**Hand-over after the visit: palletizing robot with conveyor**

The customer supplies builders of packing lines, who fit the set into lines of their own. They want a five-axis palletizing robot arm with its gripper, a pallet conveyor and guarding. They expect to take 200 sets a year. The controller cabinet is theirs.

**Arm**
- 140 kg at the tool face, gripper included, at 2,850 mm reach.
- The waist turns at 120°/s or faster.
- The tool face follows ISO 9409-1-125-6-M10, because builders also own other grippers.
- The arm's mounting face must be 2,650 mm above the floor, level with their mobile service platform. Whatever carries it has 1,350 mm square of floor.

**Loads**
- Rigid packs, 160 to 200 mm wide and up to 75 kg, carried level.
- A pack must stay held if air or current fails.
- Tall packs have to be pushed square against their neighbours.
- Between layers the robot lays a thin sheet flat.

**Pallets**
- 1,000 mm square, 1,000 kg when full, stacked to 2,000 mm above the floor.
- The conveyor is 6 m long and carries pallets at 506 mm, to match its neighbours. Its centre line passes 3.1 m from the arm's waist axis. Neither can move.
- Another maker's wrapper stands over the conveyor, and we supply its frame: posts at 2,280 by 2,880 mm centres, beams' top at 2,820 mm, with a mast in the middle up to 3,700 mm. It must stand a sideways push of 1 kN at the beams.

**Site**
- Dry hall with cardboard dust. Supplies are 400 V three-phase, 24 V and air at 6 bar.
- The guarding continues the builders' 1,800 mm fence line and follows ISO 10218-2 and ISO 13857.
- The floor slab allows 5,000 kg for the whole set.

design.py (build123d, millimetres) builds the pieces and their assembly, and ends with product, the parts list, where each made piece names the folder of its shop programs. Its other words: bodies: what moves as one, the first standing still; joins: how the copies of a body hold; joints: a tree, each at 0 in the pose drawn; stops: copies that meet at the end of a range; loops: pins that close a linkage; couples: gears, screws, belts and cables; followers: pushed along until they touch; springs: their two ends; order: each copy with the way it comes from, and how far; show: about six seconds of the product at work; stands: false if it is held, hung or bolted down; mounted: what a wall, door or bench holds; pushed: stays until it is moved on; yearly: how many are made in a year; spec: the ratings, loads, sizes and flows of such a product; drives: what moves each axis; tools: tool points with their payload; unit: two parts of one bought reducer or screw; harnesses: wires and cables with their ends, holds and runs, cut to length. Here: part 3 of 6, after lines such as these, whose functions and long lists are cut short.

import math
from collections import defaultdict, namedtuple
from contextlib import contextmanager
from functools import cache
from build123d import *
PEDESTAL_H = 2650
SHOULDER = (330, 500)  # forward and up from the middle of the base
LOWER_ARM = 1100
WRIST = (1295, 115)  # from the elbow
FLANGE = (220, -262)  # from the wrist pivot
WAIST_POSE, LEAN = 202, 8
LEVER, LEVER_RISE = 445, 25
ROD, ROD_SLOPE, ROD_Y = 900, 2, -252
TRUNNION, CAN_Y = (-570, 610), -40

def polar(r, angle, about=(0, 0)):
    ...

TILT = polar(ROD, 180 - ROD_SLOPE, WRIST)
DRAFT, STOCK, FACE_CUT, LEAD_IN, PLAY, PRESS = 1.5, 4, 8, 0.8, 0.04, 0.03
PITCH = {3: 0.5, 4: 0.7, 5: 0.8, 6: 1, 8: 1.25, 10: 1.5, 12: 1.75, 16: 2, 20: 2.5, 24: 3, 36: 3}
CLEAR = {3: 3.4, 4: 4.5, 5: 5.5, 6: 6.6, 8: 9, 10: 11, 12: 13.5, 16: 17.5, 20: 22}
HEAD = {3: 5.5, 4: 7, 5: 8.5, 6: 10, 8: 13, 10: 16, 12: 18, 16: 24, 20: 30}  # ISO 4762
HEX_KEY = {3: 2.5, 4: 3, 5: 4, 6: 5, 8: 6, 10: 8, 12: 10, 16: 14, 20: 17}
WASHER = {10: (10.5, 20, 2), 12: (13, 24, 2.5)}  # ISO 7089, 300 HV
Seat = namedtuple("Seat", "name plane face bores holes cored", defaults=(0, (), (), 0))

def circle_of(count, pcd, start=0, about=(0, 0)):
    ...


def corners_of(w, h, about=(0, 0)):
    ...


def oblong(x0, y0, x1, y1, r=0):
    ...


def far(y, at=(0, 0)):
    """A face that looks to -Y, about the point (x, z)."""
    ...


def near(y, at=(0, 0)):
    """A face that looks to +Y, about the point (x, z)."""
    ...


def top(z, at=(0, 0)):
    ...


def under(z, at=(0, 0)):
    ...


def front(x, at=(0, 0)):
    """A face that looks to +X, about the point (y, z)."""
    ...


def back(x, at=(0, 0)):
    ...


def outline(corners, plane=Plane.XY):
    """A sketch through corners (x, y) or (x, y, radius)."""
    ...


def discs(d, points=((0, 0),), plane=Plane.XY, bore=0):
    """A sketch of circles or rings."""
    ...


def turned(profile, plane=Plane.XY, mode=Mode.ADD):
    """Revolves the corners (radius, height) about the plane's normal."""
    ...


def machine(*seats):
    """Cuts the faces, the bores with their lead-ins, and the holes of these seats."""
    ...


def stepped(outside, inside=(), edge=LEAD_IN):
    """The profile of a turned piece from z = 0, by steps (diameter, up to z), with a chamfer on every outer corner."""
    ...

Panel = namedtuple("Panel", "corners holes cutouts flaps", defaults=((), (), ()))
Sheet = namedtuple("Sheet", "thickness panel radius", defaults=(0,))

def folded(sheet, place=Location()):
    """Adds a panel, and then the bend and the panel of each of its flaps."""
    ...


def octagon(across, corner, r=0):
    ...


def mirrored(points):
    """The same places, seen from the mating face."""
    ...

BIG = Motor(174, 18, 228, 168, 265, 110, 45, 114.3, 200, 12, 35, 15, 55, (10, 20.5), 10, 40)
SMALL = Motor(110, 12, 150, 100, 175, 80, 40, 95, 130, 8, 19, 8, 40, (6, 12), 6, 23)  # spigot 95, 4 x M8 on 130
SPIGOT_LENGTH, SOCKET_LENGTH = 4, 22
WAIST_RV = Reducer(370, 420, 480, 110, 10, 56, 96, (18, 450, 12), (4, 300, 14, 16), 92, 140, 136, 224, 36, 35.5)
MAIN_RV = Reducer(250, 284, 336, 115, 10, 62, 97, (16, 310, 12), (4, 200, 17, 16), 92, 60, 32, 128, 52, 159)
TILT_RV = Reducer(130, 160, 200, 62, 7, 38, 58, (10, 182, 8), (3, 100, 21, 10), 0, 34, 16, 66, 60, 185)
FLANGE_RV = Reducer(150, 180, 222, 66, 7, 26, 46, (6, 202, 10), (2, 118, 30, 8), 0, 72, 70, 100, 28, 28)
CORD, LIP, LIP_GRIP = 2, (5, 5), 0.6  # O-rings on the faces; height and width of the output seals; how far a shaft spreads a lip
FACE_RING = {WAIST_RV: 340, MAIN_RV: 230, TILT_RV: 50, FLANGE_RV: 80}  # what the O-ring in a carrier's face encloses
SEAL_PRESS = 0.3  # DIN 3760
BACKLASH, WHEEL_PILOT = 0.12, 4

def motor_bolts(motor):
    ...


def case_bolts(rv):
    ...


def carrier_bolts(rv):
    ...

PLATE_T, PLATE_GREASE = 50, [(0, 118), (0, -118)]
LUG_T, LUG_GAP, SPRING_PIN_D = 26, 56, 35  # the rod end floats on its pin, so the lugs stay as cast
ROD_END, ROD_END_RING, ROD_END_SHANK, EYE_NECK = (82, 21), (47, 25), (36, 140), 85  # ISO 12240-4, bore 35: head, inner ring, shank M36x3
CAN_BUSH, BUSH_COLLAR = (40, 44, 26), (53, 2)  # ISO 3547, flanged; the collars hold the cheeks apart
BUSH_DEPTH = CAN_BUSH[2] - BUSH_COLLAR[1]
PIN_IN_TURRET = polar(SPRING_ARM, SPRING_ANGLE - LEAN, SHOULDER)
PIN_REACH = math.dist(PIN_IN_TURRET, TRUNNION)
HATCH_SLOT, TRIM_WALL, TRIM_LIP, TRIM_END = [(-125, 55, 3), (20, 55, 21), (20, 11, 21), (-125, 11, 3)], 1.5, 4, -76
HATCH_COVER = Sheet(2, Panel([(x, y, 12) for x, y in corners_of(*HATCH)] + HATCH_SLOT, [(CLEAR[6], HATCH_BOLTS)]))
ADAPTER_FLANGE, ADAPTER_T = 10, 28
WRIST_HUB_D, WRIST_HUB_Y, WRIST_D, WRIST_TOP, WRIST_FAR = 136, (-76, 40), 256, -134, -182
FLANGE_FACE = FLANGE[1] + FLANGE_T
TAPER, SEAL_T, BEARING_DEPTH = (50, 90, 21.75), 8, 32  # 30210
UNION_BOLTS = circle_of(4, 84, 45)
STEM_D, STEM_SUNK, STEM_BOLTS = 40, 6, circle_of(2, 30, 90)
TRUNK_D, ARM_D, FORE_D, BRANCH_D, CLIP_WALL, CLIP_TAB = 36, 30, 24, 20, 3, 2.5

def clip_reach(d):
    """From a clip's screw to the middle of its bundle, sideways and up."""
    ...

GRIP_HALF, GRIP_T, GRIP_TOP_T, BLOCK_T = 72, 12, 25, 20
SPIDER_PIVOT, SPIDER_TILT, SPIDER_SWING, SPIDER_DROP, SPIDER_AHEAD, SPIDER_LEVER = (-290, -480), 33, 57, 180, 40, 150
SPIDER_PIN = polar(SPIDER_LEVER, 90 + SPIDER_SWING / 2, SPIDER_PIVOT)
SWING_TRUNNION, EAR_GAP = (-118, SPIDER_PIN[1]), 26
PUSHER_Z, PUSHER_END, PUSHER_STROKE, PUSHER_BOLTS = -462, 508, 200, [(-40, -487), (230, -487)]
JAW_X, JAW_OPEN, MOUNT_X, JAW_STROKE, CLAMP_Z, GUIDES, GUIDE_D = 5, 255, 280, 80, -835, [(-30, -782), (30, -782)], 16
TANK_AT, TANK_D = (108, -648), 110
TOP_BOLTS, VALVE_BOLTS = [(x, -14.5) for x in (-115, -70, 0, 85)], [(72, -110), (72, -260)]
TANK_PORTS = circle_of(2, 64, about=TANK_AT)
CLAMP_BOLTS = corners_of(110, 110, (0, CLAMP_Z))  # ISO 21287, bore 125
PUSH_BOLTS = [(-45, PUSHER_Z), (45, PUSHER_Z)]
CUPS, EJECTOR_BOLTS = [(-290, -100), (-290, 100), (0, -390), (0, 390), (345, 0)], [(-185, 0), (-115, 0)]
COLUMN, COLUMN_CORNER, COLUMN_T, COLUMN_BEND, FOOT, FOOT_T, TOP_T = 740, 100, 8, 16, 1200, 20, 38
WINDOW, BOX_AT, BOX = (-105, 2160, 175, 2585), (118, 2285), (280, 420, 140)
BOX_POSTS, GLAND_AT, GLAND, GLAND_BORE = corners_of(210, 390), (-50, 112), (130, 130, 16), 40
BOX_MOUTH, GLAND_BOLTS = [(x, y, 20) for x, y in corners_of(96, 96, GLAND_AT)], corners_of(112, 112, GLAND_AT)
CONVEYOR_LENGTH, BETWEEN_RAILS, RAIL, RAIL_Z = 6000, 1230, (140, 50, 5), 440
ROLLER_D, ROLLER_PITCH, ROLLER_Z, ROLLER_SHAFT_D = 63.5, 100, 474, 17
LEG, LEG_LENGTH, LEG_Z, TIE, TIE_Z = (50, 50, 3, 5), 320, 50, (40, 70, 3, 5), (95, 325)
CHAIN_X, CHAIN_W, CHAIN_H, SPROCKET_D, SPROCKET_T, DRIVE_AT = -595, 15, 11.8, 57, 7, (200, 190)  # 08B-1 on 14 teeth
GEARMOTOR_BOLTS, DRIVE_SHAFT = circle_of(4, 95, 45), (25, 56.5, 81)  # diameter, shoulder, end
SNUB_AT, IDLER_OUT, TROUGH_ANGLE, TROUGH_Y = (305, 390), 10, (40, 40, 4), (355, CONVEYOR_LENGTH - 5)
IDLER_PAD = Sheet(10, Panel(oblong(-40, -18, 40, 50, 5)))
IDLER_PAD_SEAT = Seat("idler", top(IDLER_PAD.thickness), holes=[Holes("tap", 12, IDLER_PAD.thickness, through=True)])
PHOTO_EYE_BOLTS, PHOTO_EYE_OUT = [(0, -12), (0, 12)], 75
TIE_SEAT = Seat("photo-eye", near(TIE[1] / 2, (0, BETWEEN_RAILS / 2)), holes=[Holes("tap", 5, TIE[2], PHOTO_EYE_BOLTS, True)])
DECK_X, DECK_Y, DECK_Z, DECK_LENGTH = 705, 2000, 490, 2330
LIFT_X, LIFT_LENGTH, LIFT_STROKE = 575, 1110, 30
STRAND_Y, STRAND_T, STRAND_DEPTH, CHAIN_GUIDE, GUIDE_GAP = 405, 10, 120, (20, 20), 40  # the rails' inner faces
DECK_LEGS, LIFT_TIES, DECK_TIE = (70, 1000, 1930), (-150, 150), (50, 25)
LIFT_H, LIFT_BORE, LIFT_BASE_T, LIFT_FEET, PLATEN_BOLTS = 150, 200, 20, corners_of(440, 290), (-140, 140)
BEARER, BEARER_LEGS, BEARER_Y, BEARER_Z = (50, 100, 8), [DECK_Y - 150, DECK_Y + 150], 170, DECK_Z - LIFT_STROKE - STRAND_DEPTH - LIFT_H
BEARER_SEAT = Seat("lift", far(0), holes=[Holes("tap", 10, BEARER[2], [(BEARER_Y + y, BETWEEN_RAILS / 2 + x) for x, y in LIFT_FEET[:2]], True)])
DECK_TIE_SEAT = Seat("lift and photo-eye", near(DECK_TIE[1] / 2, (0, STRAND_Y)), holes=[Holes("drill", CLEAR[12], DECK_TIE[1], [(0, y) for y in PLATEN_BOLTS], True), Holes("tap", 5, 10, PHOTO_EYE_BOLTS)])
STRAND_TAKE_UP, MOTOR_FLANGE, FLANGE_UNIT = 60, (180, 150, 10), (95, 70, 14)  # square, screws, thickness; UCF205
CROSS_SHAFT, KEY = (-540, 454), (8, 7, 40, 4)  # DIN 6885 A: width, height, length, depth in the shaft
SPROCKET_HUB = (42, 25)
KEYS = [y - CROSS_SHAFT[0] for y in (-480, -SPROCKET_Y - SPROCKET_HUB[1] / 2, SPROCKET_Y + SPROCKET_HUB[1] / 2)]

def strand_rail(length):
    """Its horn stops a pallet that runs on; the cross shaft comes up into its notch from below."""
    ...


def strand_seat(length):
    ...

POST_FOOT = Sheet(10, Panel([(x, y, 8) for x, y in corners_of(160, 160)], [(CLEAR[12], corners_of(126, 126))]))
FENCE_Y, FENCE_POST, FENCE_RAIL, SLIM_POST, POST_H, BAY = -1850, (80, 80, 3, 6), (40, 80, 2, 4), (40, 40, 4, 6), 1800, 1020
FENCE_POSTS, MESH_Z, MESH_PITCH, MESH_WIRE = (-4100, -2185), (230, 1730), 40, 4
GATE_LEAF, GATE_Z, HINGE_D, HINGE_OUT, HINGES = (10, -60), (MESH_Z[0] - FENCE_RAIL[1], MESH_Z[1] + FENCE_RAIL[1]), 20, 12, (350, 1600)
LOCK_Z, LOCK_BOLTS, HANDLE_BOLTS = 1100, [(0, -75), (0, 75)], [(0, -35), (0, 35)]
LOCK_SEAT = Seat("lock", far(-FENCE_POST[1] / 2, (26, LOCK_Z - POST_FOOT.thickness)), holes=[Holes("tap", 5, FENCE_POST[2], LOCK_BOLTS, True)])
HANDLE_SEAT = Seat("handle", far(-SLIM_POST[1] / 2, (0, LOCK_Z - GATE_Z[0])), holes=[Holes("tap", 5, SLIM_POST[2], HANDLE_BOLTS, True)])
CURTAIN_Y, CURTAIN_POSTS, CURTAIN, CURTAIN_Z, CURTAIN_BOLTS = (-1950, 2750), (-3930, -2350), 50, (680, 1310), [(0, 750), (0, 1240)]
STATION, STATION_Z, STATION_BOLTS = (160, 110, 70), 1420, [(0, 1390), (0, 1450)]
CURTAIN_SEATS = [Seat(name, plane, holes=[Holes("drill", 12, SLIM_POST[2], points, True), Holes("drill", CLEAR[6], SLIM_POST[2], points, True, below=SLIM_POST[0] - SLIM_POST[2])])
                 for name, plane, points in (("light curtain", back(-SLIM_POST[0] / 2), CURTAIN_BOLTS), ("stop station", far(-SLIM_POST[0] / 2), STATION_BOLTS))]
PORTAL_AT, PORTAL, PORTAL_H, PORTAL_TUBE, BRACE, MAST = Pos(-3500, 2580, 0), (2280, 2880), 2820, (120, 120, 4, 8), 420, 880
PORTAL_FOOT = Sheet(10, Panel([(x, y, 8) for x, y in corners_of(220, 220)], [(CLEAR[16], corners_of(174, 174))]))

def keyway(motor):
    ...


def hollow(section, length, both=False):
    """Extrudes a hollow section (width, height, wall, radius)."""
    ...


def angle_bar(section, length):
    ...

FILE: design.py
def make_idler_pad():
    """Welded to the rail's web, for the snub idler."""
    with BuildPart() as plate:
        folded(IDLER_PAD)
        machine(IDLER_PAD_SEAT)
    return plate.part


def make_deck_rail():
    """Carries one chain of the deck."""
    with BuildPart() as rail:
        folded(strand_rail(DECK_LENGTH))
        machine(strand_seat(DECK_LENGTH))
    return rail.part


def make_lift_rail():
    """Carries one chain of the lift, in the gap between two rollers."""
    with BuildPart() as rail:
        folded(strand_rail(LIFT_LENGTH))
        machine(strand_seat(LIFT_LENGTH))
    return rail.part


def make_deck_tie():
    """From rail to rail; it lies on the deck's legs or on the lift's platen."""
    with BuildPart() as tie:
        extrude(outline(corners_of(*DECK_TIE)), 2 * STRAND_Y)
        machine(DECK_TIE_SEAT)
    return tie.part


def make_lift_bearer():
    """From leg to leg, under the lift."""
    with BuildPart() as bearer:
        angle_bar(BEARER, BETWEEN_RAILS)
        machine(BEARER_SEAT)
    return bearer.part


def key_outline(plane=Plane.XY, play=0):
    width, length = KEY[0] - play, KEY[2] - play
    return outline([(x, y, width / 2) for x, y in corners_of(width, length)], plane)


def make_cross_shaft():
    """Drives both chains of a pair."""
    with BuildPart() as shaft:
        extrude(discs(DRIVE_SHAFT[0]), CROSS_SHAFT[1] - CROSS_SHAFT[0])
        for z in KEYS:
            extrude(key_outline(front(DRIVE_SHAFT[0] / 2 - KEY[3], (0, z))), KEY[1], mode=Mode.SUBTRACT)
    return shaft.part


def make_post_foot():
    """Anchors a post."""
    with BuildPart() as foot:
        folded(POST_FOOT)
    return foot.part


def make_portal_foot():
    """Anchors the portal."""
    with BuildPart() as foot:
        folded(PORTAL_FOOT)
    return foot.part


def make_curtain_post():
    """Carries one side of the light curtain."""
    with BuildPart() as post:
        hollow(SLIM_POST, POST_H)
        machine(*CURTAIN_SEATS)
    return post.part


def make_knee_brace():
    """Mitred across a corner of the portal."""
    with BuildPart() as brace:
        hollow(FENCE_POST, BRACE, True)
        extrude(outline([(-BRACE / 2, 0), (BRACE / 2, -BRACE), (BRACE / 2, BRACE)], far(0)), FENCE_POST[1], both=True, mode=Mode.INTERSECT)
    return brace.part


def make_conveyor_leg():
    """Welded under a rail."""
    with BuildPart() as leg:
        hollow(LEG, LEG_LENGTH)
    return leg.part


def make_conveyor_tie():
    """From leg to leg."""
    with BuildPart() as tie:
        hollow(TIE, BETWEEN_RAILS)
        machine(TIE_SEAT)
    return tie.part


def make_fence_post():
    """Ends a run of fence."""
    with BuildPart() as post:
        hollow(FENCE_POST, POST_H)
    return post.part


def make_gate_post():
    """The gate shuts against it, and is locked to it."""
    with BuildPart() as post:
        hollow(FENCE_POST, POST_H)
        machine(LOCK_SEAT)
    return post.part


def make_gate_stile():
    """At each side of the gate."""
    with BuildPart() as stile:
        hollow(SLIM_POST, GATE_Z[1] - GATE_Z[0])
        machine(HANDLE_SEAT)
    return stile.part


def make_fence_stile():
    """Between two bays."""
    with BuildPart() as stile:
        hollow(SLIM_POST, POST_H)
    return stile.part


def make_fence_rail():
    """Above and below the mesh."""
    with BuildPart() as rail:
        hollow(FENCE_RAIL, BAY)
    return rail.part


def make_portal_post():
    """One at each corner."""
    with BuildPart() as post:
        hollow(PORTAL_TUBE, PORTAL_H - PORTAL_FOOT.thickness)
    return post.part


def make_portal_beam():
    """Across the conveyor."""
    with BuildPart() as beam:
        hollow(PORTAL_TUBE, PORTAL[0] - PORTAL_TUBE[0])
    return beam.part


def make_portal_girder():
    """Along the conveyor."""
    with BuildPart() as girder:
        hollow(PORTAL_TUBE, PORTAL[1] - PORTAL_TUBE[0])
    return girder.part


def make_mast():
    """Stands on the middle beam."""
    with BuildPart() as mast:
        hollow(LEG, MAST)
    return mast.part


# ================================================================ bought parts
def thread(m, plane, depth, points=((0, 0),), male=False, pitch=0):
    return [{"male": male, "d": m, "pitch": pitch or PITCH[m], "from": plane.from_local_coords((x, y, 0)), "to": plane.from_local_coords((x, y, -depth))} for x, y in points]


def tapped(threads):
    """Cuts the tapped holes of a bought unit."""
    holes = [Solid.make_cylinder(t["d"] / 2, (t["to"] - t["from"]).length, Plane(t["from"], z_dir=t["to"] - t["from"])) for t in threads if not t["male"]]
    add(holes, mode=Mode.SUBTRACT)


def hexagon(across, plane):
    return outline(circle_of(6, across / math.cos(math.pi / 6)), plane)


@cache
def make_screw(m, length):
    with BuildPart() as screw:
        turned([(0, -length), (m / 2 - 0.6, -length), (m / 2, 0.6 - length), (m / 2, 0), (HEAD[m] / 2, 0), (HEAD[m] / 2, 0.9 * m), (HEAD[m] / 2 - 0.1 * m, m), (0, m)])
        extrude(hexagon(HEX_KEY[m], under(m)), 0.55 * m, mode=Mode.SUBTRACT)
    return screw.part


def make_dowel(d, length):
    with BuildPart() as dowel:
        turned(stepped([(d, length)]))
    return dowel.part


def make_diamond_pin(d, length, land):
    """Its head bears on two lands only, across the line to the round dowel."""
    r = d / 2
    with BuildPart() as pin:
        extrude(discs(d), length / 2)
        turned(stepped([(d - PLAY, length)]))
        for side in (-1, 1):
            extrude(outline([(side * x, y) for x, y in ((land / 2, -r), (d, -r), (d, r), (land / 2, r), (r - 2, 0))], top(length / 2)), length / 2, mode=Mode.SUBTRACT)
    return pin.part


@cache
def make_washer(bore, outside, thickness):
    with BuildPart() as washer:
        extrude(discs(outside, bore=bore), thickness)
    return washer.part


def make_nut():
    with BuildPart() as nut:
        extrude(hexagon(18, Plane.XY), 10.8)
        extrude(discs(12), 10.8, mode=Mode.SUBTRACT)
    return nut.part


def make_can_plug():
    with BuildPart() as plug:
        turned(stepped([(20, 14), (26, 18)]), top(-14))
        extrude(hexagon(10, under(4)), 7, mode=Mode.SUBTRACT)
    return plug.part


def ring_groove(pilot, z):
    """Cuts the groove for an O-ring in a face, round its pilot."""
    turned(oblong(pilot / 2 + 1.1, z - 0.8 * CORD, pilot / 2 + 3.9, z), mode=Mode.SUBTRACT)


def make_o_ring(bore):
    with BuildPart() as ring:
        Torus((bore + CORD) / 2, CORD / 2)
    return ring.part


def motor_sockets(motor):
    """The mouths of the angled power and encoder sockets."""
    way = 1 if motor is BIG else -1
    return [Plane((x, way * SOCKET_LENGTH, z), (1, 0, 0), (0, way, 0)) for x, z in ((motor.body / 2 + round(0.6 * motor.socket), 35 - motor.length), (motor.cap / 2 + 12, -motor.length - motor.cap_length / 2))]


def motor_room(motor):
    """Radius, and the heights of the room's front, of the brake's face and of the room's rear."""
    return motor.body / 2 - 7, -motor.flange - 4, -0.72 * motor.length, 8 - motor.length


def make_motor_case(motor):
    r, start, _, end = motor_room(motor)
    with BuildPart() as case:
        extrude(outline(corners_of(motor.square, motor.square), under(0)), motor.flange)
        extrude(discs(2 * motor.corner, plane=under(0), bore=motor.corner), motor.flange, mode=Mode.SUBTRACT)
        extrude(discs(CLEAR[motor.m], motor_bolts(motor), under(0)), motor.flange, mode=Mode.SUBTRACT)
        extrude(outline(octagon(motor.body, 0.28 * motor.body, 6), under(-motor.flange)), motor.length - motor.flange)
        turned(stepped([(motor.spigot - PLAY, SPIGOT_LENGTH + 2)]), top(-2))
        ring_groove(motor.spigot, 0)
        socket = motor_sockets(motor)[0]
        extrude(discs(motor.socket + 3, plane=socket.reverse()), SOCKET_LENGTH + 13)
        extrude(outline(corners_of(28, motor.socket + 5), front(motor.body / 2, (0, socket.origin.Z))), 12)
        neck = 0.6 * motor.shaft + 0.05
        turned([(0, 5), (neck, 5), (neck, start), (r, start), (r, end), (neck, end), (neck, -motor.length), (0, -motor.length)], mode=Mode.SUBTRACT)
    return case.part


def make_motor_stator(motor):
    r, start, brake, _ = motor_room(motor)
    with BuildPart() as stator:
        turned([(0.62 * r, start - 16), (0.68 * r, start - 16), (0.68 * r, start - 2, 4), (0.92 * r, start - 2, 4), (0.92 * r, start - 16), (r, start - 16),
                (r, brake + 18), (0.92 * r, brake + 18), (0.92 * r, brake + 4, 4), (0.68 * r, brake + 4, 4), (0.68 * r, brake + 18), (0.62 * r, brake + 18)])
    return stator.part


def make_motor_rotor(motor):
    (r, start, brake, _), neck = motor_room(motor), 0.6 * motor.shaft
    with BuildPart() as rotor:
        turned([(0, motor.shaft_length), (motor.shaft / 2 - 0.01, motor.shaft_length), (motor.shaft / 2 - 0.01, motor.shoulder), (neck, motor.shoulder), (neck, start - 0.1), (neck + 4, start - 0.1),
                (neck + 4, start - 16), (0.62 * r - 0.6, start - 16), (0.62 * r - 0.6, brake + 18), (neck, brake + 18), (neck, brake - 6.1), (0.75 * r, brake - 6.1), (0.75 * r, brake - 10.9),
                (neck, brake - 10.9), (neck, -motor.length - 8), (0.3 * motor.cap, -motor.length - 8), (0.3 * motor.cap, -motor.length - 10), (0, -motor.length - 10)])
        extrude(outline(oblong(0, 0.01 - motor.key[0] / 2, motor.key[1], motor.key[0] / 2 - 0.01), top(motor.shoulder + 3)), motor.shaft_length - motor.shoulder - 6)
        tapped(thread(motor.end_m, top(motor.shaft_length), 2.5 * motor.end_m))
    return rotor.part


def make_motor_brake(motor):
    (r, _, face, end), neck = motor_room(motor), 0.6 * motor.shaft + 2
    with BuildPart() as brake:
        turned([(neck, face), (r - 3, face), (r - 3, end), (neck, end), (neck, face - 11), (0.75 * r + 1, face - 11), (0.75 * r + 1, face - 6), (neck, face - 6)])
    return brake.part


def make_motor_encoder(motor):
    r, start, end = motor.cap / 2, -motor.length, -motor.length - motor.cap_length
    with BuildPart() as cap:
        turned([(r - 3, start), (r, start), (r, end, 8), (0, end), (0, end + 3), (r - 8, end + 3), (r - 8, start - 14), (10, start - 14), (10, start - 12), (r - 3, start - 12)])
        socket = motor_sockets(motor)[1]
        extrude(discs(20, plane=socket.reverse()), SOCKET_LENGTH + 10)
        extrude(outline(corners_of(22, 22), front(r - 3, (0, socket.origin.Z))), 13)
    return cap.part


def rv_layers(rv):
    """Where the first bearing begins, where the discs begin and end, and where the second bearing ends."""
    return [round(share * rv.length) for share in (0.22, 0.36, 0.68, 0.82)]


def rv_eccentric(rv):
    return round(rv.carrier / 170, 1)


def case_threads(rv):
    return thread(rv.bolts[2], top(rv.back), rv.back - rv.seat, case_bolts(rv)) if rv is WAIST_RV else []


def carrier_threads(rv):
    return [] if rv.head_seat else thread(rv.groups[3], under(0), 18, carrier_bolts(rv))


def pillars(rv, plane, grow=0):
    count, pcd, apart, m = rv.groups
    with BuildSketch(plane, mode=Mode.PRIVATE) as sketch:
        for middle in (60, 180, 300):
            with BuildLine(mode=Mode.PRIVATE):
                arc = CenterArc((0, 0), pcd / 2, middle - apart * (count - 1) / 2, apart * (count - 1))
            SlotArc(arc, 1.45 * m + 2 * grow)
    return sketch.sketch


def make_reducer_case(rv):
    (a, b, c, d), r, pin = rv_layers(rv), rv.carrier / 2, rv.carrier / 2 / rv.pins
    with BuildPart() as case:
        pilot = rv.case / 2 - PLAY / 2
        turned([(r + 0.1, rv.nose), (pilot - 1, rv.nose), (pilot, rv.nose + 1), (pilot, rv.seat), (rv.flange / 2, rv.seat), (rv.flange / 2, rv.back), (pilot, rv.back), (pilot, rv.length - 1), (pilot - 1, rv.length),
                (r + 0.1, rv.length), (r + 0.1, d), (r + 5, d), (r + 5, c), (r + 0.1, c), (r + 0.1, b), (r + 5, b), (r + 5, a), (r + 0.1, a)])
        ring_groove(rv.case, rv.back)
        turned(oblong(r, rv.nose, r + LIP[0], rv.nose + LIP[1]), mode=Mode.SUBTRACT)
        extrude(discs(2 * pin, circle_of(rv.pins, rv.carrier + 0.6), top(b + 1)), c - b - 2)
        extrude(discs(rv.bolts[2] if case_threads(rv) else CLEAR[rv.bolts[2]], case_bolts(rv), top(rv.seat)), rv.back - rv.seat, mode=Mode.SUBTRACT)
    return case.part


def make_reducer_carrier(rv):
    (a, b, c, d), r, race = rv_layers(rv), rv.carrier / 2 - PLAY / 2, 0.465 * rv.carrier
    with BuildPart() as carrier:
        turned([(rv.bore / 2, 0), (r - 1, 0), (r, 1), (r, a), (race, a), (race, b), (rv.bore / 2, b)])
        turned([(rv.bore / 2, c), (race, c), (race, d), (r, d), (r, rv.length), (rv.bore / 2, rv.length)])
        ring_groove(FACE_RING[rv], 0.8 * CORD)
        extrude(pillars(rv, top(b)), c - b, dir=(0, 0, 1))
        extrude(discs(0.08 * rv.carrier + 0.1, circle_of(3, rv.cranks), top(3)), rv.length, mode=Mode.SUBTRACT)
        extrude(discs(rv.cranks - rv.sun + 1, circle_of(3, rv.cranks), top(5)), a - 7, mode=Mode.SUBTRACT)
        if rv.bore - rv.sun < 10:
            extrude(discs(rv.bore + 2, plane=under(rv.length), bore=rv.sun - 3.9), 8)  # the sleeve's bearing
        if rv.head_seat:
            extrude(discs(CLEAR[rv.groups[3]], carrier_bolts(rv)), rv.length, mode=Mode.SUBTRACT)
            extrude(discs(HEAD[rv.groups[3]] + 2, carrier_bolts(rv), top(rv.head_seat)), rv.length, mode=Mode.SUBTRACT)
        else:
            tapped(carrier_threads(rv))
    return carrier.part


def make_reducer_bearing(rv):
    (a, b, _, _), inner, outer = rv_layers(rv), 0.465 * rv.carrier + 0.05, rv.carrier / 2 + 5
    with BuildPart() as bearing:
        turned(oblong(inner, 0.05, outer, min(b - a, rv_layers(rv)[3] - rv_layers(rv)[2]) - 0.05, 1))
    return bearing.part


def make_reducer_seal(rv):
    r, (height, width) = rv.carrier / 2, LIP
    with BuildPart() as seal:
        turned([(r + 1.5, 0), (r + height, 0), (r + height, width), (r + 3.5, width), (r + 3, 2), (r + 1.5, width - 0.5), (r - LIP_GRIP, width - 0.5), (r - LIP_GRIP, width - 1.5)])
    return seal.part


def make_reducer_disc(rv):
    (_, b, c, _), throw, pin = rv_layers(rv), rv_eccentric(rv), rv.carrier / 2 / rv.pins
    across = rv.carrier - 2 * (pin + throw)  # the lobes are drawn just clear of the pins
    with BuildPart() as disc:
        extrude(discs(across, bore=rv.bore + 2 * throw), (c - b) / 2 - 1)
        extrude(discs(3.6 * pin, circle_of(rv.pins - 1, across + 2 * pin)), c - b, mode=Mode.SUBTRACT)
        extrude(pillars(rv, Plane.XY, throw + 0.3), c - b, dir=(0, 0, 1), mode=Mode.SUBTRACT)
        extrude(discs(0.12 * rv.carrier + 0.1, circle_of(3, rv.cranks)), c - b, mode=Mode.SUBTRACT)
    return disc.part


def make_reducer_crankshaft(rv):
    a, b, c, _ = rv_layers(rv)
    with BuildPart() as shaft:
        extrude(discs(0.08 * rv.carrier, plane=top(3)), rv.length - 5)
        extrude(discs(rv.cranks - rv.sun - 0.4, plane=top(5.5)), a - 8)
        for way, z in ((1, b + 0.5), (-1, (b + c) / 2 + 0.5)):
            extrude(discs(0.12 * rv.carrier, [(way * rv_eccentric(rv), 0)], top(z)), (c - b) / 2 - 1)
    return shaft.part


def sleeve_threads(stage):
    return thread(stage.screws[1], top(stage.sleeve), 14, circle_of(6, stage.screws[0]))


def make_reducer_sleeve(rv, stage):
    with BuildPart() as sleeve:
        turned(stepped([(rv.sun - PLAY, stage.sleeve - 4)], [(stage.bore, stage.sleeve - 4)]), top(4))
        extrude(discs(rv.bore, plane=under(rv.length + 0.05), bore=rv.sun - 4), 8.1, mode=Mode.SUBTRACT)
        tapped(sleeve_threads(stage))
    return sleeve.part


MAIN_MOTOR_AT, TILT_MOTOR_AT = MAIN_RV.back + PLATE_T, TILT_RV.back + ADAPTER_T


def make_reducer_input(rv, motor, motor_at):
    end, tip = motor_at - motor.shoulder - 4, motor_at - motor.shaft_length - 5
    with BuildPart() as gear:
        turned(stepped([(rv.sun, tip - 10), (rv.bore - 3, end)], [(CLEAR[motor.end_m], tip), (motor.shaft, end)]), top(4))
        extrude(Pos(0, 0, tip + 4) * keyway(motor), end - tip, mode=Mode.SUBTRACT)
    return gear.part


def make_outer_ring(bore, outside, width):
    middle, ball = (bore + outside) / 4, (outside - bore) * 0.15
    with BuildPart() as ring:
        turned([(middle + 0.6 * ball, 0), (outside / 2, 0, 1), (outside / 2, width, 1), (middle + 0.6 * ball, width)])
        with Locations((0, 0, width / 2)):
            Torus(middle, ball + 0.04, mode=Mode.SUBTRACT)
    return ring.part


def make_inner_ring(bore, outside, width):
    middle, ball = (bore + outside) / 4, (outside - bore) * 0.15
    with BuildPart() as ring:
        turned([(bore / 2, 0, 1), (middle - 0.6 * ball, 0), (middle - 0.6 * ball, width), (bore / 2, width, 1)])
        with Locations((0, 0, width / 2)):
            Torus(middle, ball)  # the row of balls
    return ring.part


def make_taper_cup():
    with BuildPart() as cup:
        turned([(36.8, 0), (TAPER[1] / 2, 0, 1.5), (TAPER[1] / 2, 17), (41.6, 17)])
    return cup.part


def make_taper_cone():
    with BuildPart() as cone:
        turned([(TAPER[0] / 2, TAPER[2] - 20), (29, TAPER[2] - 20), (29, 4), (37.3, 2), (41.26, 16), (33, 18.5), (33, TAPER[2]), (TAPER[0] / 2, TAPER[2], 1.5)])  # with its rollers
    return cone.part


def make_seal(shaft, bore, width):
    outside = bore + SEAL_PRESS
    with BuildPart() as seal:
        turned([(shaft / 2 + 2, 0), (outside / 2, 0), (outside / 2, width), (outside / 2 - 2, width), (outside / 2 - 2, 2), (shaft / 2 + 3.5, 2), (shaft / 2 + 2.5, width - 1), (shaft / 2 - LIP_GRIP, width - 1), (shaft / 2 - LIP_GRIP, width - 2.5)])
    return seal.part


def make_bush(bore, outside, length):
    with BuildPart() as bush:
        extrude(discs(outside + 2 * PRESS, bore=bore + 0.05), length)
    return bush.part


def make_trunnion_bush():
    with BuildPart() as bush:
        add(make_bush(*CAN_BUSH))
        extrude(discs(BUSH_COLLAR[0], plane=top(BUSH_DEPTH), bore=CAN_BUSH[1]), BUSH_COLLAR[1])
    return bush.part


def make_rod_end():
    (head, width), (m, length) = ROD_END, ROD_END_SHANK
    with BuildPart() as eye:
        extrude(discs(head, plane=far(width / 2)), width)
        turned([(0, 30), (10, 30), (m / 2, 52), (m / 2, length), (0, length)], back(0))
        extrude(discs(ROD_END_RING[0] + 0.06, plane=far(width / 2)), width, mode=Mode.SUBTRACT)
    return eye.part


def make_rod_end_ring():
    d, width = ROD_END_RING
    with BuildPart() as ring:  # its ball is drawn as a spool
        turned(stepped([(d + 3, 1.8), (d, width - 1.8), (d + 3, width)], [(SPRING_PIN_D, width)], 0.5), far(width / 2))
    return ring.part


def make_buffer(d, height, m):
    with BuildPart() as buffer:
        turned([(0, -2 * m), (m / 2, -2 * m), (m / 2, 0), (d / 2, 0), (d / 2, height, 5), (0, height)])
    return buffer.part


def make_grease_nipple():
    with BuildPart() as nipple:
        turned([(0, -5.5), (3, -5.5), (3, 4), (2.2, 6), (3.25, 8), (2, 10.5), (0, 10.5)])
        extrude(hexagon(7, Plane.XY), 3)
    return nipple.part


def make_set_screw(length):
    with BuildPart() as screw:
        turned([(0, -length), (2.4, -length), (3, 0.6 - length), (3, 0), (0, 0)])
        extrude(hexagon(3, under(0)), 2.3, mode=Mode.SUBTRACT)
    return screw.part


def beside(corners, outward, z):
    """A sketch of the band along the edge of a cut-out, from a trim's wall inside it to outward."""
    edge = outline(corners, top(z)).face().outer_wire()
    return Face(edge.offset_2d(outward) if outward else edge, [edge.offset_2d(-TRIM_WALL)])


def make_hatch_trim():
    with BuildPart() as trim:
        extrude(beside(HATCH_SLOT, 0, 0), HATCH_COVER.thickness, dir=(0, 0, 1))
        for z in (-TRIM_WALL, HATCH_COVER.thickness):
            extrude(beside(HATCH_SLOT, TRIM_LIP, z), TRIM_WALL, dir=(0, 0, 1))
        split(bisect_by=front(TRIM_END))
    return trim.part


def make_gland_plate():
    with BuildPart() as gland:
        extrude(outline([(x, y, 8) for x, y in corners_of(*GLAND[:2], GLAND_AT)]), GLAND[2])
        extrude(discs(GLAND_BORE, [GLAND_AT]), GLAND[2], mode=Mode.SUBTRACT)
        extrude(discs(CLEAR[6], GLAND_BOLTS), GLAND[2], mode=Mode.SUBTRACT)
    return gland.part


def make_stud():
    with BuildPart() as stud:
        turned(stepped([(12, 35)]), under(0))
    return stud.part


def make_clip(d):
    aside, up = clip_reach(d)
    with BuildPart() as clip:
        extrude(discs(d + 2 * CLIP_WALL, [(aside, up)], front(-10)), 20)
        extrude(outline(oblong(-10, -10, 10, aside, 0)), CLIP_TAB)
        extrude(discs(d, [(aside, up)], front(-10)), 20, mode=Mode.SUBTRACT)
        extrude(discs(8.4), CLIP_TAB, mode=Mode.SUBTRACT)
    return clip.part


UNION_PORTS = [front(48, (0, 28)), front(48, (0, 58))]
STEM, UNION_FLANGE, UNION_RING = WRIST_TOP - FLANGE_FACE + STEM_SUNK, 5, 56
STEM_THREADS = thread(4, under(-STEM), 12, STEM_BOLTS)


def make_union_body():
    with BuildPart() as union:
        turned(stepped([(96, UNION_FLANGE), (70, 76)], [(STEM_D + 0.06, 10), (50.1, 68), (0, 76)]))
        ring_groove(UNION_RING, 0.8 * CORD)
        for port in UNION_PORTS:
            extrude(discs(16, plane=port.reverse()), 16)
        extrude(discs(CLEAR[5], UNION_BOLTS), UNION_FLANGE, mode=Mode.SUBTRACT)
    return union.part


def make_union_stem():
    with BuildPart() as stem:
        turned(stepped([(STEM_D - PLAY, STEM + 10.1), (50, STEM + 67.9)]), top(-STEM))
        turned(oblong(STEM_D / 2 - 0.8 * CORD, -1.4, STEM_D / 2, 1.4), top(STEM_SUNK / 2 - STEM), Mode.SUBTRACT)
        tapped(STEM_THREADS)
    return stem.part


def ports(planes, length=10):
    """Push-in fittings, by their mouths."""
    for plane in planes:
        extrude(discs(12, plane=plane.reverse()), length)


def side_threads(m, points):
    return thread(m, far(-GRIP_HALF), 16, points) + thread(m, near(GRIP_HALF), 16, mirrored(points))


def ram_room(bore, rod, start, end, mouth, plane):
    """Cuts the barrel of an air cylinder, and the way out for its rod."""
    turned([(0, mouth), (rod / 2 + 0.05, mouth), (rod / 2 + 0.05, start), (bore / 2 + 0.05, start), (bore / 2 + 0.05, end), (0, end)], plane, Mode.SUBTRACT)


SWING_REACH, SWING_STROKE = SWING_TRUNNION[0] - SPIDER_PIN[0], 2 * (SPIDER_PIVOT[0] - SPIDER_PIN[0])
SWING_PORTS = [near(57.5, (x, 0)) for x in (70, 335, 290)]  # two for air; at the third, as on the other cylinders, the lead of the end switches leaves


def make_swing_cylinder():
    with BuildPart() as cylinder:
        extrude(outline(oblong(-47.5, -47.5, 47.5, 47.5, 12), front(-16)), 370)
        extrude(discs(40, plane=near(0.2 - GRIP_HALF)), 2 * GRIP_HALF - 0.4)
        extrude(discs(20 - PLAY, plane=near(-GRIP_HALF - GRIP_T)), 2 * (GRIP_HALF + GRIP_T))
        ports(SWING_PORTS)
        ram_room(80, 25, 90, 120 + SWING_STROKE, -21, front(0))
    return cylinder.part

def make_swing_rod():
    with BuildPart() as rod:
        turned([(0, 15 - SWING_REACH), (12.5, 15 - SWING_REACH), (12.5, 90), (40, 90), (40, 120), (0, 120)], front(0))
        extrude(discs(44, [(-SWING_REACH, 0)], far(EAR_GAP / 2 - 0.5), bore=20.02), EAR_GAP - 1)
    return rod.part


PUSHER_PORTS = [near(GRIP_HALF + 10, (x, PUSHER_Z + 12)) for x in (-20, 250, 205)]
PUSHER_ROD_THREADS = thread(8, front(PUSHER_END), 16, PUSH_BOLTS)


def make_pusher():
    with BuildPart() as pusher:
        extrude(outline(oblong(-GRIP_HALF, PUSHER_Z - 36, GRIP_HALF, PUSHER_Z + 25, 5), front(-75)), 350)  # at half stroke the swing cylinder's tail dips to 2.5 above it
        ports(PUSHER_PORTS)
        ram_room(40, 16, 255, 235 - PUSHER_STROKE, 276, front(0, (0, PUSHER_Z)))
        extrude(discs(20.1, PUSH_BOLTS, front(-75)), 350, mode=Mode.SUBTRACT)
        tapped(side_threads(8, PUSHER_BOLTS))
    return pusher.part


def make_pusher_rods():
    with BuildPart() as rods:
        turned([(0, 235), (20, 235), (20, 255), (8, 255), (8, PUSHER_END), (0, PUSHER_END)], front(0, (0, PUSHER_Z)))
        extrude(discs(20, PUSH_BOLTS, front(140)), PUSHER_END - 140)
        extrude(outline(oblong(-64, PUSHER_Z - 24, 64, PUSHER_Z + 24, 5), front(PUSHER_END - 12)), 12)
        tapped(PUSHER_ROD_THREADS)
    return rods.part


CLAMP_FACE, CLAMP_LENGTH = MOUNT_X + BLOCK_T, 81 + JAW_STROKE
CLAMP_PORTS = [near(81, (CLAMP_FACE + x, CLAMP_Z)) for x in (30, 135, 82)]
CLAMP_ROD_THREADS = thread(12, back(JAW_OPEN + BLOCK_T, (0, CLAMP_Z)), 22)


def make_clamp_cylinder():
    with BuildPart() as cylinder:
        extrude(outline(oblong(-71, CLAMP_Z - 71, 71, CLAMP_Z + 71, 14), front(CLAMP_FACE)), CLAMP_LENGTH)
        ports(CLAMP_PORTS)
        ram_room(125, 25, CLAMP_FACE + 20, CLAMP_FACE + 42 + JAW_STROKE, CLAMP_FACE, front(0, (0, CLAMP_Z)))
        extrude(discs(CLEAR[10], CLAMP_BOLTS, front(CLAMP_FACE)), CLAMP_LENGTH, mode=Mode.SUBTRACT)
    return cylinder.part


def make_clamp_rod():
    piston = CLAMP_FACE + 20 + JAW_STROKE
    with BuildPart() as rod:
        turned([(0, JAW_OPEN + BLOCK_T), (12.5, JAW_OPEN + BLOCK_T), (12.5, piston), (62.5, piston), (62.5, piston + 22), (0, piston + 22)], front(0, (0, CLAMP_Z)))
        tapped(CLAMP_ROD_THREADS)
    return rod.part


TANK_MOUTHS = [near(GRIP_HALF + 20, at) for at in TANK_PORTS]


def make_air_tank():
    with BuildPart() as tank:
        turned([(0, -GRIP_HALF), (TANK_D / 2, -GRIP_HALF, 14), (TANK_D / 2, GRIP_HALF, 14), (0, GRIP_HALF)], near(0, TANK_AT))
        ports(TANK_MOUTHS, 20)
        tapped(side_threads(8, [TANK_AT]))
    return tank.part


VALVE_Y = GRIP_HALF + GRIP_T
VALVE_THREADS = thread(8, far(VALVE_Y), 16, VALVE_BOLTS)
VALVE_OUTLETS = [near(VALVE_Y + 60, (x, z)) for z in (-185, -220, -255) for x in (62, 98)]
VALVE_INLET, VALVE_VACUUM, VALVE_SOCKET = under(-290, (80, VALVE_Y + 28)), back(35, (VALVE_Y + 28, -150)), back(35, (VALVE_Y + 28, -110))
VALVE_INPUTS = [*[front(125, (VALVE_Y + 14, z)) for z in (-150, -215, -255)], back(35, (VALVE_Y + 28, -195))]


def make_valve_terminal():
    with BuildPart() as valves:
        extrude(outline(oblong(45, -280, 115, -88, 5), far(VALVE_Y + 50)), 50)
        ports([*VALVE_OUTLETS, *VALVE_INPUTS, VALVE_INLET, VALVE_VACUUM, VALVE_SOCKET])
        tapped(VALVE_THREADS)
    return valves.part


EJECTOR_PORTS = [back(-205, (-10, 18)), back(-205, (10, 18)), far(-32, (-165, 18)), near(32, (-165, 18)), far(-32, (-135, 18))]
EJECTOR_INLET, EJECTOR_SWITCH = near(32, (-135, 18)), near(32, (-116, 18))


def make_ejector():
    with BuildPart() as ejector:
        extrude(outline(oblong(-195, -22, -105, 22, 3)), 30)
        ports([*EJECTOR_PORTS, EJECTOR_INLET, EJECTOR_SWITCH])
        extrude(discs(CLEAR[6], EJECTOR_BOLTS), 30, mode=Mode.SUBTRACT)
    return ejector.part


def make_suction_cup():
    with BuildPart() as cup:
        turned([(2.5, 24), (5, 24), (5, GRIP_T), (6, GRIP_T), (6, 0), (11, 0), (11, -8), (22, -14), (13, -20), (26, -30), (24, -31), (2.5, -20)])
    return cup.part


def make_standoff(length):
    with BuildPart() as post:
        extrude(hexagon(12, Plane.XY), length)
        extrude(discs(6, plane=under(0)), 10)
        tapped(thread(6, top(length), 14))
    return post.part


def make_board_post():
    with BuildPart() as post:
        extrude(discs(5.4 + 2 * PRESS, bore=3), 10)
    return post.part


def make_bulkhead(d):
    with BuildPart() as socket:
        turned(stepped([(d - 2, 20), (d + 10, 24), (d, 33), (d - 3, 44)], edge=0.4), top(-24))
    return socket.part


def make_lock_nut(d):
    with BuildPart() as nut:
        extrude(hexagon(d + 6, Plane.XY), 5)
        extrude(discs(d), 5, mode=Mode.SUBTRACT)
    return nut.part


ROLLER_THREADS = thread(10, top(BETWEEN_RAILS / 2), 22) + thread(10, under(-BETWEEN_RAILS / 2), 22)


@cache
def make_roller():
    r, bore, half = ROLLER_D / 2, ROLLER_SHAFT_D / 2 + 0.05, BETWEEN_RAILS / 2 - 6
    with BuildPart() as roller:  # its sprocket is drawn at the pitch circle
        turned([(bore, -half), (20, -half), (20, CHAIN_X - SPROCKET_T / 2), (SPROCKET_D / 2, CHAIN_X - SPROCKET_T / 2), (SPROCKET_D / 2, CHAIN_X + SPROCKET_T / 2), (20, CHAIN_X + SPROCKET_T / 2), (20, CHAIN_X + 24), (r, CHAIN_X + 24), (r, half),
                (bore, half), (bore, half - 20), (r - 3, half - 20), (r - 3, CHAIN_X + 40), (bore, CHAIN_X + 40)])
    return roller.part


@cache
def make_roller_shaft():
    with BuildPart() as shaft:
        turned(stepped([(28, 5.8), (ROLLER_SHAFT_D, BETWEEN_RAILS - 5.8), (28, BETWEEN_RAILS)]), top(-BETWEEN_RAILS / 2))
        tapped(ROLLER_THREADS)
    return shaft.part


def chain_loop(wheels, out=0):
    """A sketch of what a chain encloses, from its sprockets (x, y, side) anticlockwise; one that lies outside the loop has side -1."""
    rims = [(side * SPROCKET_D / 2 + out, (x, y)) for x, y, side in wheels]
    spans = list(zip(rims, rims[1:] + rims[:1]))
    normals = [math.degrees(math.atan2(b[1] - a[1], b[0] - a[0]) - math.acos((r - s) / math.dist(a, b))) for (r, a), (s, b) in spans]
    with BuildSketch(mode=Mode.PRIVATE) as loop:
        with BuildLine():
            for ((r, a), (s, b)), before, after in zip(spans, normals[-1:] + normals, normals):
                wrap = (after - before) % math.copysign(360, r)
                ThreePointArc(*[polar(r, before + wrap * part, a) for part in (0, 0.5, 1)])
                Line(polar(r, after, a), polar(s, after, b))
        make_face()
    return loop.sketch


def make_chain(wheels):
    with BuildPart() as chain:  # drawn as a band whose side plates straddle the sprockets
        extrude(chain_loop(wheels, CHAIN_H / 2), CHAIN_W / 2, both=True)
        extrude(chain_loop(wheels, -CHAIN_H / 2), CHAIN_W / 2, both=True, mode=Mode.SUBTRACT)
        for teeth in (chain_loop(wheels), discs(SPROCKET_D, [(x, y) for x, y, side in wheels if side < 0])):
            extrude(teeth, SPROCKET_T / 2 + 0.05, both=True, mode=Mode.SUBTRACT)
    return chain.part


@cache
def make_idler():
    with BuildPart() as idler:  # drawn at the pitch circle
        turned(stepped([(40, 7.9 - SPROCKET_T / 2), (SPROCKET_D, 7.9 + SPROCKET_T / 2), (40, 15.8)], [(15.1, 15.8)], 0.5), top(IDLER_OUT - 7.9))
    return idler.part


@cache
def make_idler_stud(length):
    with BuildPart() as stud:
        turned(stepped([(12, length), (28, length + 2), (15, length + 18), (22, length + 2 * IDLER_OUT)], edge=0.5), top(-length))
        extrude(hexagon(8, under(2 * IDLER_OUT)), 8, mode=Mode.SUBTRACT)
    return stud.part


def make_strip(width, height, length):
    with BuildPart() as strip:
        extrude(outline(oblong(-width / 2, 0, width / 2, height)), length)
    return strip.part


def make_key():
    with BuildPart() as key:
        extrude(key_outline(play=0.02), KEY[1])
    return key.part


GEARMOTOR_THREADS, GEARMOTOR_GLAND = thread(8, top(0), 16, GEARMOTOR_BOLTS), Plane((90, 235, -75), (1, 0, 0), (0, -1, 0))
DRIVE_SHAFT_THREADS = thread(10, top(DRIVE_SHAFT[2]), 25)


def worm_gearmotor():
    turned([(0, 0), (58, 0), (58, -25), (85, -25, 14), (85, -125, 14), (50, -125), (50, -140, 5), (0, -140)])
    turned([(0, 30), (48, 30), (48, 115), (74, 115), (74, 135), (66, 135), (66, 315), (72, 315), (72, 395, 22), (0, 395)], near(0, (-15, -75)))
    extrude(outline(oblong(40, -115, 110, -35, 8), far(310)), 75)
    turned([(0, 0), (17.55, 0), (17.55, -60), (60, -60), (60, -90), (17.55, -90), (17.55, -128), (0, -128)], mode=Mode.SUBTRACT)


def make_gearmotor():
    with BuildPart() as motor:
        worm_gearmotor()
        tapped(GEARMOTOR_THREADS)
    return motor.part


def square_flange(flange, hole, plane):
    side, bolts, thickness = flange
    folded(Sheet(thickness, Panel([(x, y, 12) for x, y in corners_of(side, side)], [(hole, corners_of(bolts, bolts))])), plane.location)


def make_chain_motor():
    with BuildPart() as motor:
        square_flange(MOTOR_FLANGE, CLEAR[8], under(0))
        worm_gearmotor()
    return motor.part


def keyed_hub(outside, plane=Plane.XY):
    length = outside[-1][1]
    turned(stepped(outside, [(DRIVE_SHAFT[0] + 0.02, length)]), plane)
    extrude(outline(oblong(0, -KEY[0] / 2, 15.8, KEY[0] / 2), plane), length, mode=Mode.SUBTRACT)


def make_chain_motor_hub():
    with BuildPart() as hub:
        keyed_hub([(35, 34.1), (118, 63.9), (35, 123)], top(-124))
    return hub.part


def make_gearmotor_shaft():
    d, shoulder, tip = DRIVE_SHAFT
    with BuildPart() as shaft:
        turned(stepped([(35, 34.1), (118, 63.9), (35, 124 + shoulder), (d - 0.02, 124 + tip)]), top(-124))
        extrude(outline(oblong(0, -3.99, 15.5, 3.99), top(shoulder + 2)), tip - shoulder - 4)
        tapped(DRIVE_SHAFT_THREADS)
    return shaft.part


SPROCKET_SCREW, RING_SCREW = back(-SPROCKET_HUB[0] / 2, (0, 9)), back(-16.85, (0, 30.8))
SPROCKET_THREADS, RING_THREADS = thread(6, SPROCKET_SCREW, 9.5), thread(6, RING_SCREW, 5.5)


def make_sprocket():
    with BuildPart() as sprocket:  # drawn at the pitch circle
        keyed_hub([(SPROCKET_HUB[0], SPROCKET_HUB[1] - SPROCKET_T), (SPROCKET_D, SPROCKET_HUB[1])])
        tapped(SPROCKET_THREADS)
    return sprocket.part


def make_flange_unit():
    with BuildPart() as housing:
        square_flange(FLANGE_UNIT, 12, top(0))
        turned([(0, 0), (34, 0), (32, 27, 3), (0, 27)])
        turned([(0, 0), (17.5, 0), (17.5, 11.95), (21.05, 11.95), (21.05, 20.05), (17.5, 20.05), (17.5, 27), (0, 27)], mode=Mode.SUBTRACT)
    return housing.part


def make_flange_unit_ring():
    with BuildPart() as ring:
        turned(stepped([(33.7, 10.3), (42, 18.3), (33.7, 34.1)], [(DRIVE_SHAFT[0] + 0.02, 34.1)]), top(1.7))
        tapped(RING_THREADS)
    return ring.part


PLATEN_THREADS, LIFT_PORTS = thread(12, top(LIFT_H), 20, [(x, y) for x in LIFT_TIES for y in PLATEN_BOLTS]), [back(-230, (y, 80)) for y in (-25, 25)]
LIFT_PILLARS, LIFT_BLOCK_H, LIFT_PISTON = corners_of(280, 200), 124, (30, 55)


def make_lift_cylinder():
    with BuildPart() as cylinder:
        folded(Sheet(LIFT_BASE_T, Panel([(x, y, 10) for x, y in corners_of(480, 330)], [(CLEAR[10], LIFT_FEET)])))
        extrude(outline([(x, y, 25) for x, y in corners_of(340, 260)]), LIFT_BLOCK_H)
        extrude(outline(oblong(-50, 45, 50, 115, 4), back(-170)), 50)
        ports(LIFT_PORTS)
        ram_room(LIFT_BORE, 40, LIFT_PISTON[1] + LIFT_STROKE, LIFT_PISTON[0], LIFT_BLOCK_H, Plane.XY)
        extrude(discs(30.1, LIFT_PILLARS, top(LIFT_BASE_T)), LIFT_H, mode=Mode.SUBTRACT)
    return cylinder.part


def make_lift_platen():
    low, high = LIFT_PISTON
    with BuildPart() as platen:
        extrude(outline([(x, y, 10) for x, y in corners_of(360, 330)], under(LIFT_H)), LIFT_H - LIFT_BLOCK_H - 1)
        turned([(0, low), (LIFT_BORE / 2, low), (LIFT_BORE / 2, high), (20, high), (20, LIFT_H), (0, LIFT_H)])
        extrude(discs(30, LIFT_PILLARS, top(low)), LIFT_H - low)
        tapped(PLATEN_THREADS)
    return platen.part


PHOTO_EYE_PORT = front(PHOTO_EYE_OUT + 25, (0, 18))


def make_photo_eye():
    with BuildPart() as eye:
        folded(Sheet(3, Panel(oblong(-12, -20, PHOTO_EYE_OUT + 15, 20, 4), [(CLEAR[5], PHOTO_EYE_BOLTS)])))
        extrude(outline([(x, y, 3) for x, y in corners_of(30, 20, (PHOTO_EYE_OUT, 0))]), 43)
        ports([PHOTO_EYE_PORT])
    return eye.part


def hinge_barrel(plane, length, turn):
    extrude(discs(HINGE_D, plane=plane), length)
    extrude(Rot(0, 0, turn) * outline(oblong(0, -4, HINGE_OUT, 4), plane), length)


def make_hinge_pin():
    with BuildPart() as half:
        for plane in (top(35), under(-35)):
            hinge_barrel(plane, 35, 90)
        extrude(discs(12), 35, both=True)
    return half.part


def make_hinge_knuckle():
    with BuildPart() as half:
        hinge_barrel(top(-34.9), 69.8, 0)
        extrude(discs(12.1), 35, both=True, mode=Mode.SUBTRACT)
    return half.part


LOCK_PORT = far(-100, (6, 20))


def make_gate_lock():
    with BuildPart() as lock:
        folded(Sheet(SLIM_POST[1], Panel(oblong(-12, -90, 28, 90, 4), [(CLEAR[5], LOCK_BOLTS)])))
        ports([LOCK_PORT])
    return lock.part


def make_gate_handle():
    with BuildPart() as handle:
        folded(Sheet(10, Panel(oblong(-18, -60, 64, 60, 6), [(CLEAR[5], HANDLE_BOLTS)])))
        extrude(outline([(-58, 10), (-46, 10), (-46, 46, 8), (46, 46, 8), (46, 10), (58, 10), (58, 58, 20), (-58, 58, 20)], front(30)), 18)
    return handle.part


@cache
def mesh_gaps(span):
    """Middle and width of each gap; the last one takes what is left."""
    wires = [*range(0, span, MESH_PITCH), span]
    return [((a + b - span) / 2, b - a - MESH_WIRE) for a, b in zip(wires, wires[1:])]


def make_mesh():
    height = MESH_Z[1] - MESH_Z[0]
    grid = Face(Wire.make_rect(BAY, height), [Pos(x, y) * Wire.make_rect(w, h) for x, w in mesh_gaps(BAY) for y, h in mesh_gaps(height)])
    with BuildPart() as mesh:
        extrude(grid, MESH_WIRE, clean=False)
    return mesh.part


CURTAIN_THREADS, STATION_THREADS = thread(6, back(SLIM_POST[0] / 2), 14, CURTAIN_BOLTS), thread(6, far(SLIM_POST[0] / 2), 14, STATION_BOLTS)


def make_light_curtain():
    with BuildPart() as bar:
        extrude(outline(oblong(SLIM_POST[0] / 2, -CURTAIN / 2, SLIM_POST[0] / 2 + CURTAIN, CURTAIN / 2, 6), top(CURTAIN_Z[0])), CURTAIN_Z[1] - CURTAIN_Z[0])
        tapped(CURTAIN_THREADS)
    return bar.part


def make_stop_station():
    with BuildPart() as station:
        extrude(outline([(x, z, 8) for x, z in corners_of(*STATION[:2])], near(SLIM_POST[0] / 2, (0, STATION_Z))), STATION[2])
        tapped(STATION_THREADS)
    return station.part


def make_stop_button():
    with BuildPart() as button:
        turned([(0, 0), (11, 0), (11, 14), (17, 14), (17, 26, 7), (0, 26)])
    return button.part


def make_tube_insert():
    with BuildPart() as insert:
        extrude(outline([(x, y, LEG[3]) for x, y in corners_of(*LEG[:2])], under(0)), 5)
        extrude(outline([(x, y, LEG[3]) for x, y in corners_of(LEG[0] - 2 * LEG[2] + 0.08, LEG[1] - 2 * LEG[2] + 0.08)]), 30)  # its ribs are drawn as a plain plug
        tapped(thread(16, top(30), 35))
    return insert.part


def make_levelling_foot():
    with BuildPart() as foot:
        folded(Sheet(5, Panel(oblong(-40, -40, 40, 80, 40), [(CLEAR[12], [(0, 58)])])))
        turned([(0, 5), (38, 5), (14, 16), (8, 16), (8, 100), (0, 100)])
        extrude(hexagon(24, top(16)), 10)
    return foot.part


# ================================================================ assembly, in the order of work
PIECES, PLACES, BODIES, JOINS, BENCHES = {}, defaultdict(list), defaultdict(list), [], [[]]
FLIP = Rot(180, 0, 0)
YELLOW, DARK, GREY, RED, BLACK = "#efd83c paint", "#35383b paint", "#d5d8d0 paint", "#c8231e plastic", "black paint"
DUCTILE, CAST_AL, ALU, S235, DC01, C45, CRMO, GEAR_STEEL = "ductile iron", "aluminium A356", "aluminium 6061-T6", "mild steel S235", "steel DC01", "steel C45", "alloy steel 42CrMo4", "case-hardening steel 16MnCr5"

BASE_AT = Pos(0, 0, PEDESTAL_H)
TURRET_AT = BASE_AT * Rot(0, 0, WAIST_POSE)
ARM_AT = TURRET_AT * Pos(SHOULDER[0], 0, SHOULDER[1]) * Rot(0, LEAN, 0)
FORE_AT = ARM_AT * Pos(0, 0, LOWER_ARM) * Rot(0, -LEAN, 0)
CRANK_AT = FORE_AT * Pos(TILT[0], 0, TILT[1]) * Rot(0, -LEVER_RISE, 0)
ROD_AT = CRANK_AT * Pos(LEVER, ROD_Y, 0) * Rot(0, LEVER_RISE + ROD_SLOPE, 0)
WRIST_AT = FORE_AT * Pos(WRIST[0], 0, WRIST[1])
TOOL_AT = WRIST_AT * Pos(FLANGE[0], 0, FLANGE[1]) * Rot(0, 0, -WAIST_POSE)
CAN_AT = TURRET_AT * Pos(TRUNNION[0], CAN_Y, TRUNNION[1]) * Rot(0, math.degrees(math.asin((TRUNNION[1] - PIN_IN_TURRET[1]) / PIN_REACH)), 0)
SPIDER_AT = TOOL_AT * Pos(SPIDER_PIVOT[0], 0, SPIDER_PIVOT[1]) * Rot(0, SPIDER_TILT, 0)
SWING_AT = TOOL_AT * Pos(SWING_TRUNNION[0], 0, SWING_TRUNNION[1])
BOX_ON = back(-COLUMN / 2, BOX_AT).location


def on(frame, plane):
    return frame * (plane.plane if isinstance(plane, Seat) else plane).location


def up(z, turn=0):
    return Pos(0, 0, z) * Rot(0, 0, turn)


def spots(frame, points, z=0):
    return [frame * Pos(x, y, z) for x, y in points]


def point(frame, *at):
    return [round(v, 3) for v in (frame * Pos(*at or (0, 0, 0))).position]


def way(frame, *heading):
    return [round(v, 6) for v in (frame * Pos(*heading or (0, 0, 1))).position - frame.position]


def made(material, finish, *names, **more):
    for name in names:
        PIECES[name] = {"folder": name.lower().replace(" ", "_"), "material": material, "finish": finish, **more}


def bought(name, what, finish, grams, threads=(), material="steel", **more):
    PIECES[name] = {"bought": what, "finish": finish, "material": material, "grams": round(grams), **more}
    if threads:
        PIECES[name]["threads"] = [{**t, "from": list(t["from"]), "to": list(t["to"])} for t in threads]
    return name


def fit(piece, body, *places):
    """Places copies of a piece on a body, and gives their names."""
    copies = [f"{piece}-{len(PLACES[piece]) + k + 1}" for k in range(len(places))]
    PLACES[piece] += places
    BODIES[body] += copies
    return copies


def step(copies, heading=None, travel=0, **more):
    BENCHES[-1].append({"put": copies, **({"from": heading, "travel": travel} if travel else {}), **more})
    return copies


def put(piece, body, places, travel=0, heading=(0, 0, 1)):
    """Fits copies in one step; they come from heading, in their own coordinates."""
    places = places if isinstance(places, list) else [places]
    return step(fit(piece, body, *places), way(places[0], *heading), travel)


def join(kind, copies, *others):
    JOINS.extend([copy, other, kind] for copy in copies for other in others)
    return copies


@contextmanager
def group(name, heading=None, travel=0, **more):
    """What is built aside, and then fitted as one."""
    BENCHES.append([])
    yield
    BENCHES[-2].append({"group": name, "steps": BENCHES[-1]})
    BENCHES.pop()
    step([f"@{name}"], heading, travel, **more)


def screws(m, length, body, frame, points=((0, 0),), z=0, travel=0):
    """Class 12.9, set with thread locker and tightened to torque."""
    PIECES[f"Screw M{m}x{length}"] = {"bought": f"ISO4762 M{m}x{length}", "finish": "blackened steel"}
    return put(f"Screw M{m}x{length}", body, spots(frame, points, z), travel or length + m)


def washers(m, body, frame, points=((0, 0),), z=0):
    PIECES[f"Washer M{m}"] = {"bought": f"ISO7089 M{m}", "finish": "blackened steel"}
    put(f"Washer M{m}", body, spots(frame, points, z), 40)


def washered_screws(m, length, body, frame, points, z):
    """Hardened washers spread the heads' load on aluminium."""
    washers(m, body, frame, points, z)
    screws(m, length, body, frame, points, z + WASHER[m][2])


DOWN = (0, 0, -1)
MOTORS = {BIG: ("Main motor", "AC servo motor 400 V 5.5 kW 35 Nm, to 4000 rpm, with brake and absolute encoder", 36000),
          SMALL: ("Wrist motor", "AC servo motor 400 V 2 kW 6.4 Nm, to 5000 rpm, with brake and absolute encoder", 6800)}
REDUCERS = {  # with the grams of case, bearing, carrier, disc, crankshaft and input
    WAIST_RV: ("Waist reducer", "hollow cycloidal reducer 3100 Nm 35.5:1", (33000, 2000, 44000, 8300, 1450, 7200)),
    MAIN_RV: ("Main reducer", "cycloidal reducer 4900 Nm 159:1", (16500, 1100, 22000, 4200, 1280, 1140)),
    TILT_RV: ("Tilt reducer", "cycloidal reducer 1000 Nm 185:1", (4200, 200, 3650, 560, 140, 210)),
    FLANGE_RV: ("Flange reducer", "hollow cycloidal reducer 28:1, size 50: 490 Nm, bearings for 1760 Nm of tilt", (5100, 270, 4350, 660, 105, 1250))}
MOTOR_AT, ROTOR_AT, DRIVE = {}, {}, {}


def o_ring(bore):
    PIECES[f"O-ring {bore:g}"] = {"bought": f"ORING {bore:g}x{CORD}", "material": "rubber NBR", "finish": "black rubber"}
    return f"O-ring {bore:g}"


def fit_o_ring(pilot, body, face, travel=60):
    """In the groove of a face, where it is squeezed by a fifth."""
    put(o_ring(pilot + 3), body, face * up(-0.4 * CORD), travel)


def fit_grease_ports(body, inlet, outlet):
    """The plug comes out while grease is pumped in."""
    put(NIPPLE, body, inlet, 20)
    put("Drain plug", body, outlet, 20)


def fit_motor(axis, motor, body, at, turn):
    """at places the rotor by its key; turn brings the sockets round from there."""
    (name, what, grams), case = MOTORS[motor], at * Rot(0, 0, turn)
    MOTOR_AT[axis], ROTOR_AT[axis] = case, (body, at)
    DRIVE[axis] = step([
        *fit(bought(f"{name} stator", what, "copper", 0.36 * grams), body, case),
        *fit(bought(f"{name} rotor", what, "steel", 0.28 * grams, thread(motor.end_m, top(motor.shaft_length), 2.5 * motor.end_m)), f"{axis} rotor", at),
        *fit(bought(f"{name} case", what, BLACK, 0.18 * grams, material="aluminium"), body, case),
        *fit(bought(f"{name} encoder", what, RED, 0.02 * grams, material="PBT"), body, case),
        *fit(bought(f"{name} brake", what, "zinc steel", 0.16 * grams), body, case)])
    fit_o_ring(motor.spigot, body, case)


def fit_reducer(rv, fixed, case, moving, carrier, stage=None, sleeve=()):
    # Crankshafts and discs spin and swing inside the unit; here they ride on its carrier
    (name, what, grams), (a, b, c, _), throw = REDUCERS[rv], rv_layers(rv), rv_eccentric(rv)
    step([*fit(bought(f"{name} case", what, YELLOW if rv is FLANGE_RV else "blackened steel", grams[0], case_threads(rv)), fixed, case),
          *fit(bought(f"{name} bearing", what, "steel", grams[1]), fixed, case * up(a), case * up(c)),
          *fit(bought(f"{name} seal", what, "black rubber", rv.carrier / 12, material="rubber NBR"), fixed, case * up(rv.nose)),
          *fit(bought(f"{name} carrier", what, "steel", grams[2], carrier_threads(rv)), moving, carrier),
          *fit(bought(f"{name} disc", what, "steel", grams[3]), moving, carrier * Pos(throw, 0, b + 0.5), carrier * Pos(-throw, 0, (b + c) / 2 + 0.5)),
          *fit(bought(f"{name} crankshaft", what, "steel", grams[4]), moving, *spots(carrier, circle_of(3, rv.cranks))),
          *(fit(bought(f"{name} sleeve", what, "steel", grams[5], sleeve_threads(stage)), *sleeve) if stage else [])])
    fit_o_ring(rv.case, fixed, case * up(rv.back))
    fit_o_ring(FACE_RING[rv], moving, carrier * FLIP)


def fit_input_gear(axis, rv, motor, frame, length):
    name, what, grams = REDUCERS[rv]
    put(bought(f"{name} input gear", what, "steel", grams[5]), f"{axis} rotor", frame, motor.shaft_length, DOWN)
    screws(motor.end_m, length, f"{axis} rotor", frame * up(4) * FLIP)


def fit_wheel(axis, stage, sleeve):
    (pcd, m, length, sunk), wheel = stage.screws, sleeve * up(stage.sleeve - WHEEL_PILOT)
    put(f"{axis.capitalize()} wheel", f"{axis} input", wheel, 30)
    screws(m, length, f"{axis} input", wheel, circle_of(6, pcd), stage.width - sunk)


def fit_pinion(axis, motor, cap, length):
    rotor = ROTOR_AT[axis][1]
    put(f"{axis.capitalize()} pinion", f"{axis} rotor", rotor * up(motor.shoulder), motor.shaft_length)
    put(cap, f"{axis} rotor", rotor * up(motor.shaft_length + 0.5), 10)
    screws(motor.end_m, length, f"{axis} rotor", rotor, z=motor.shaft_length + 4.5)
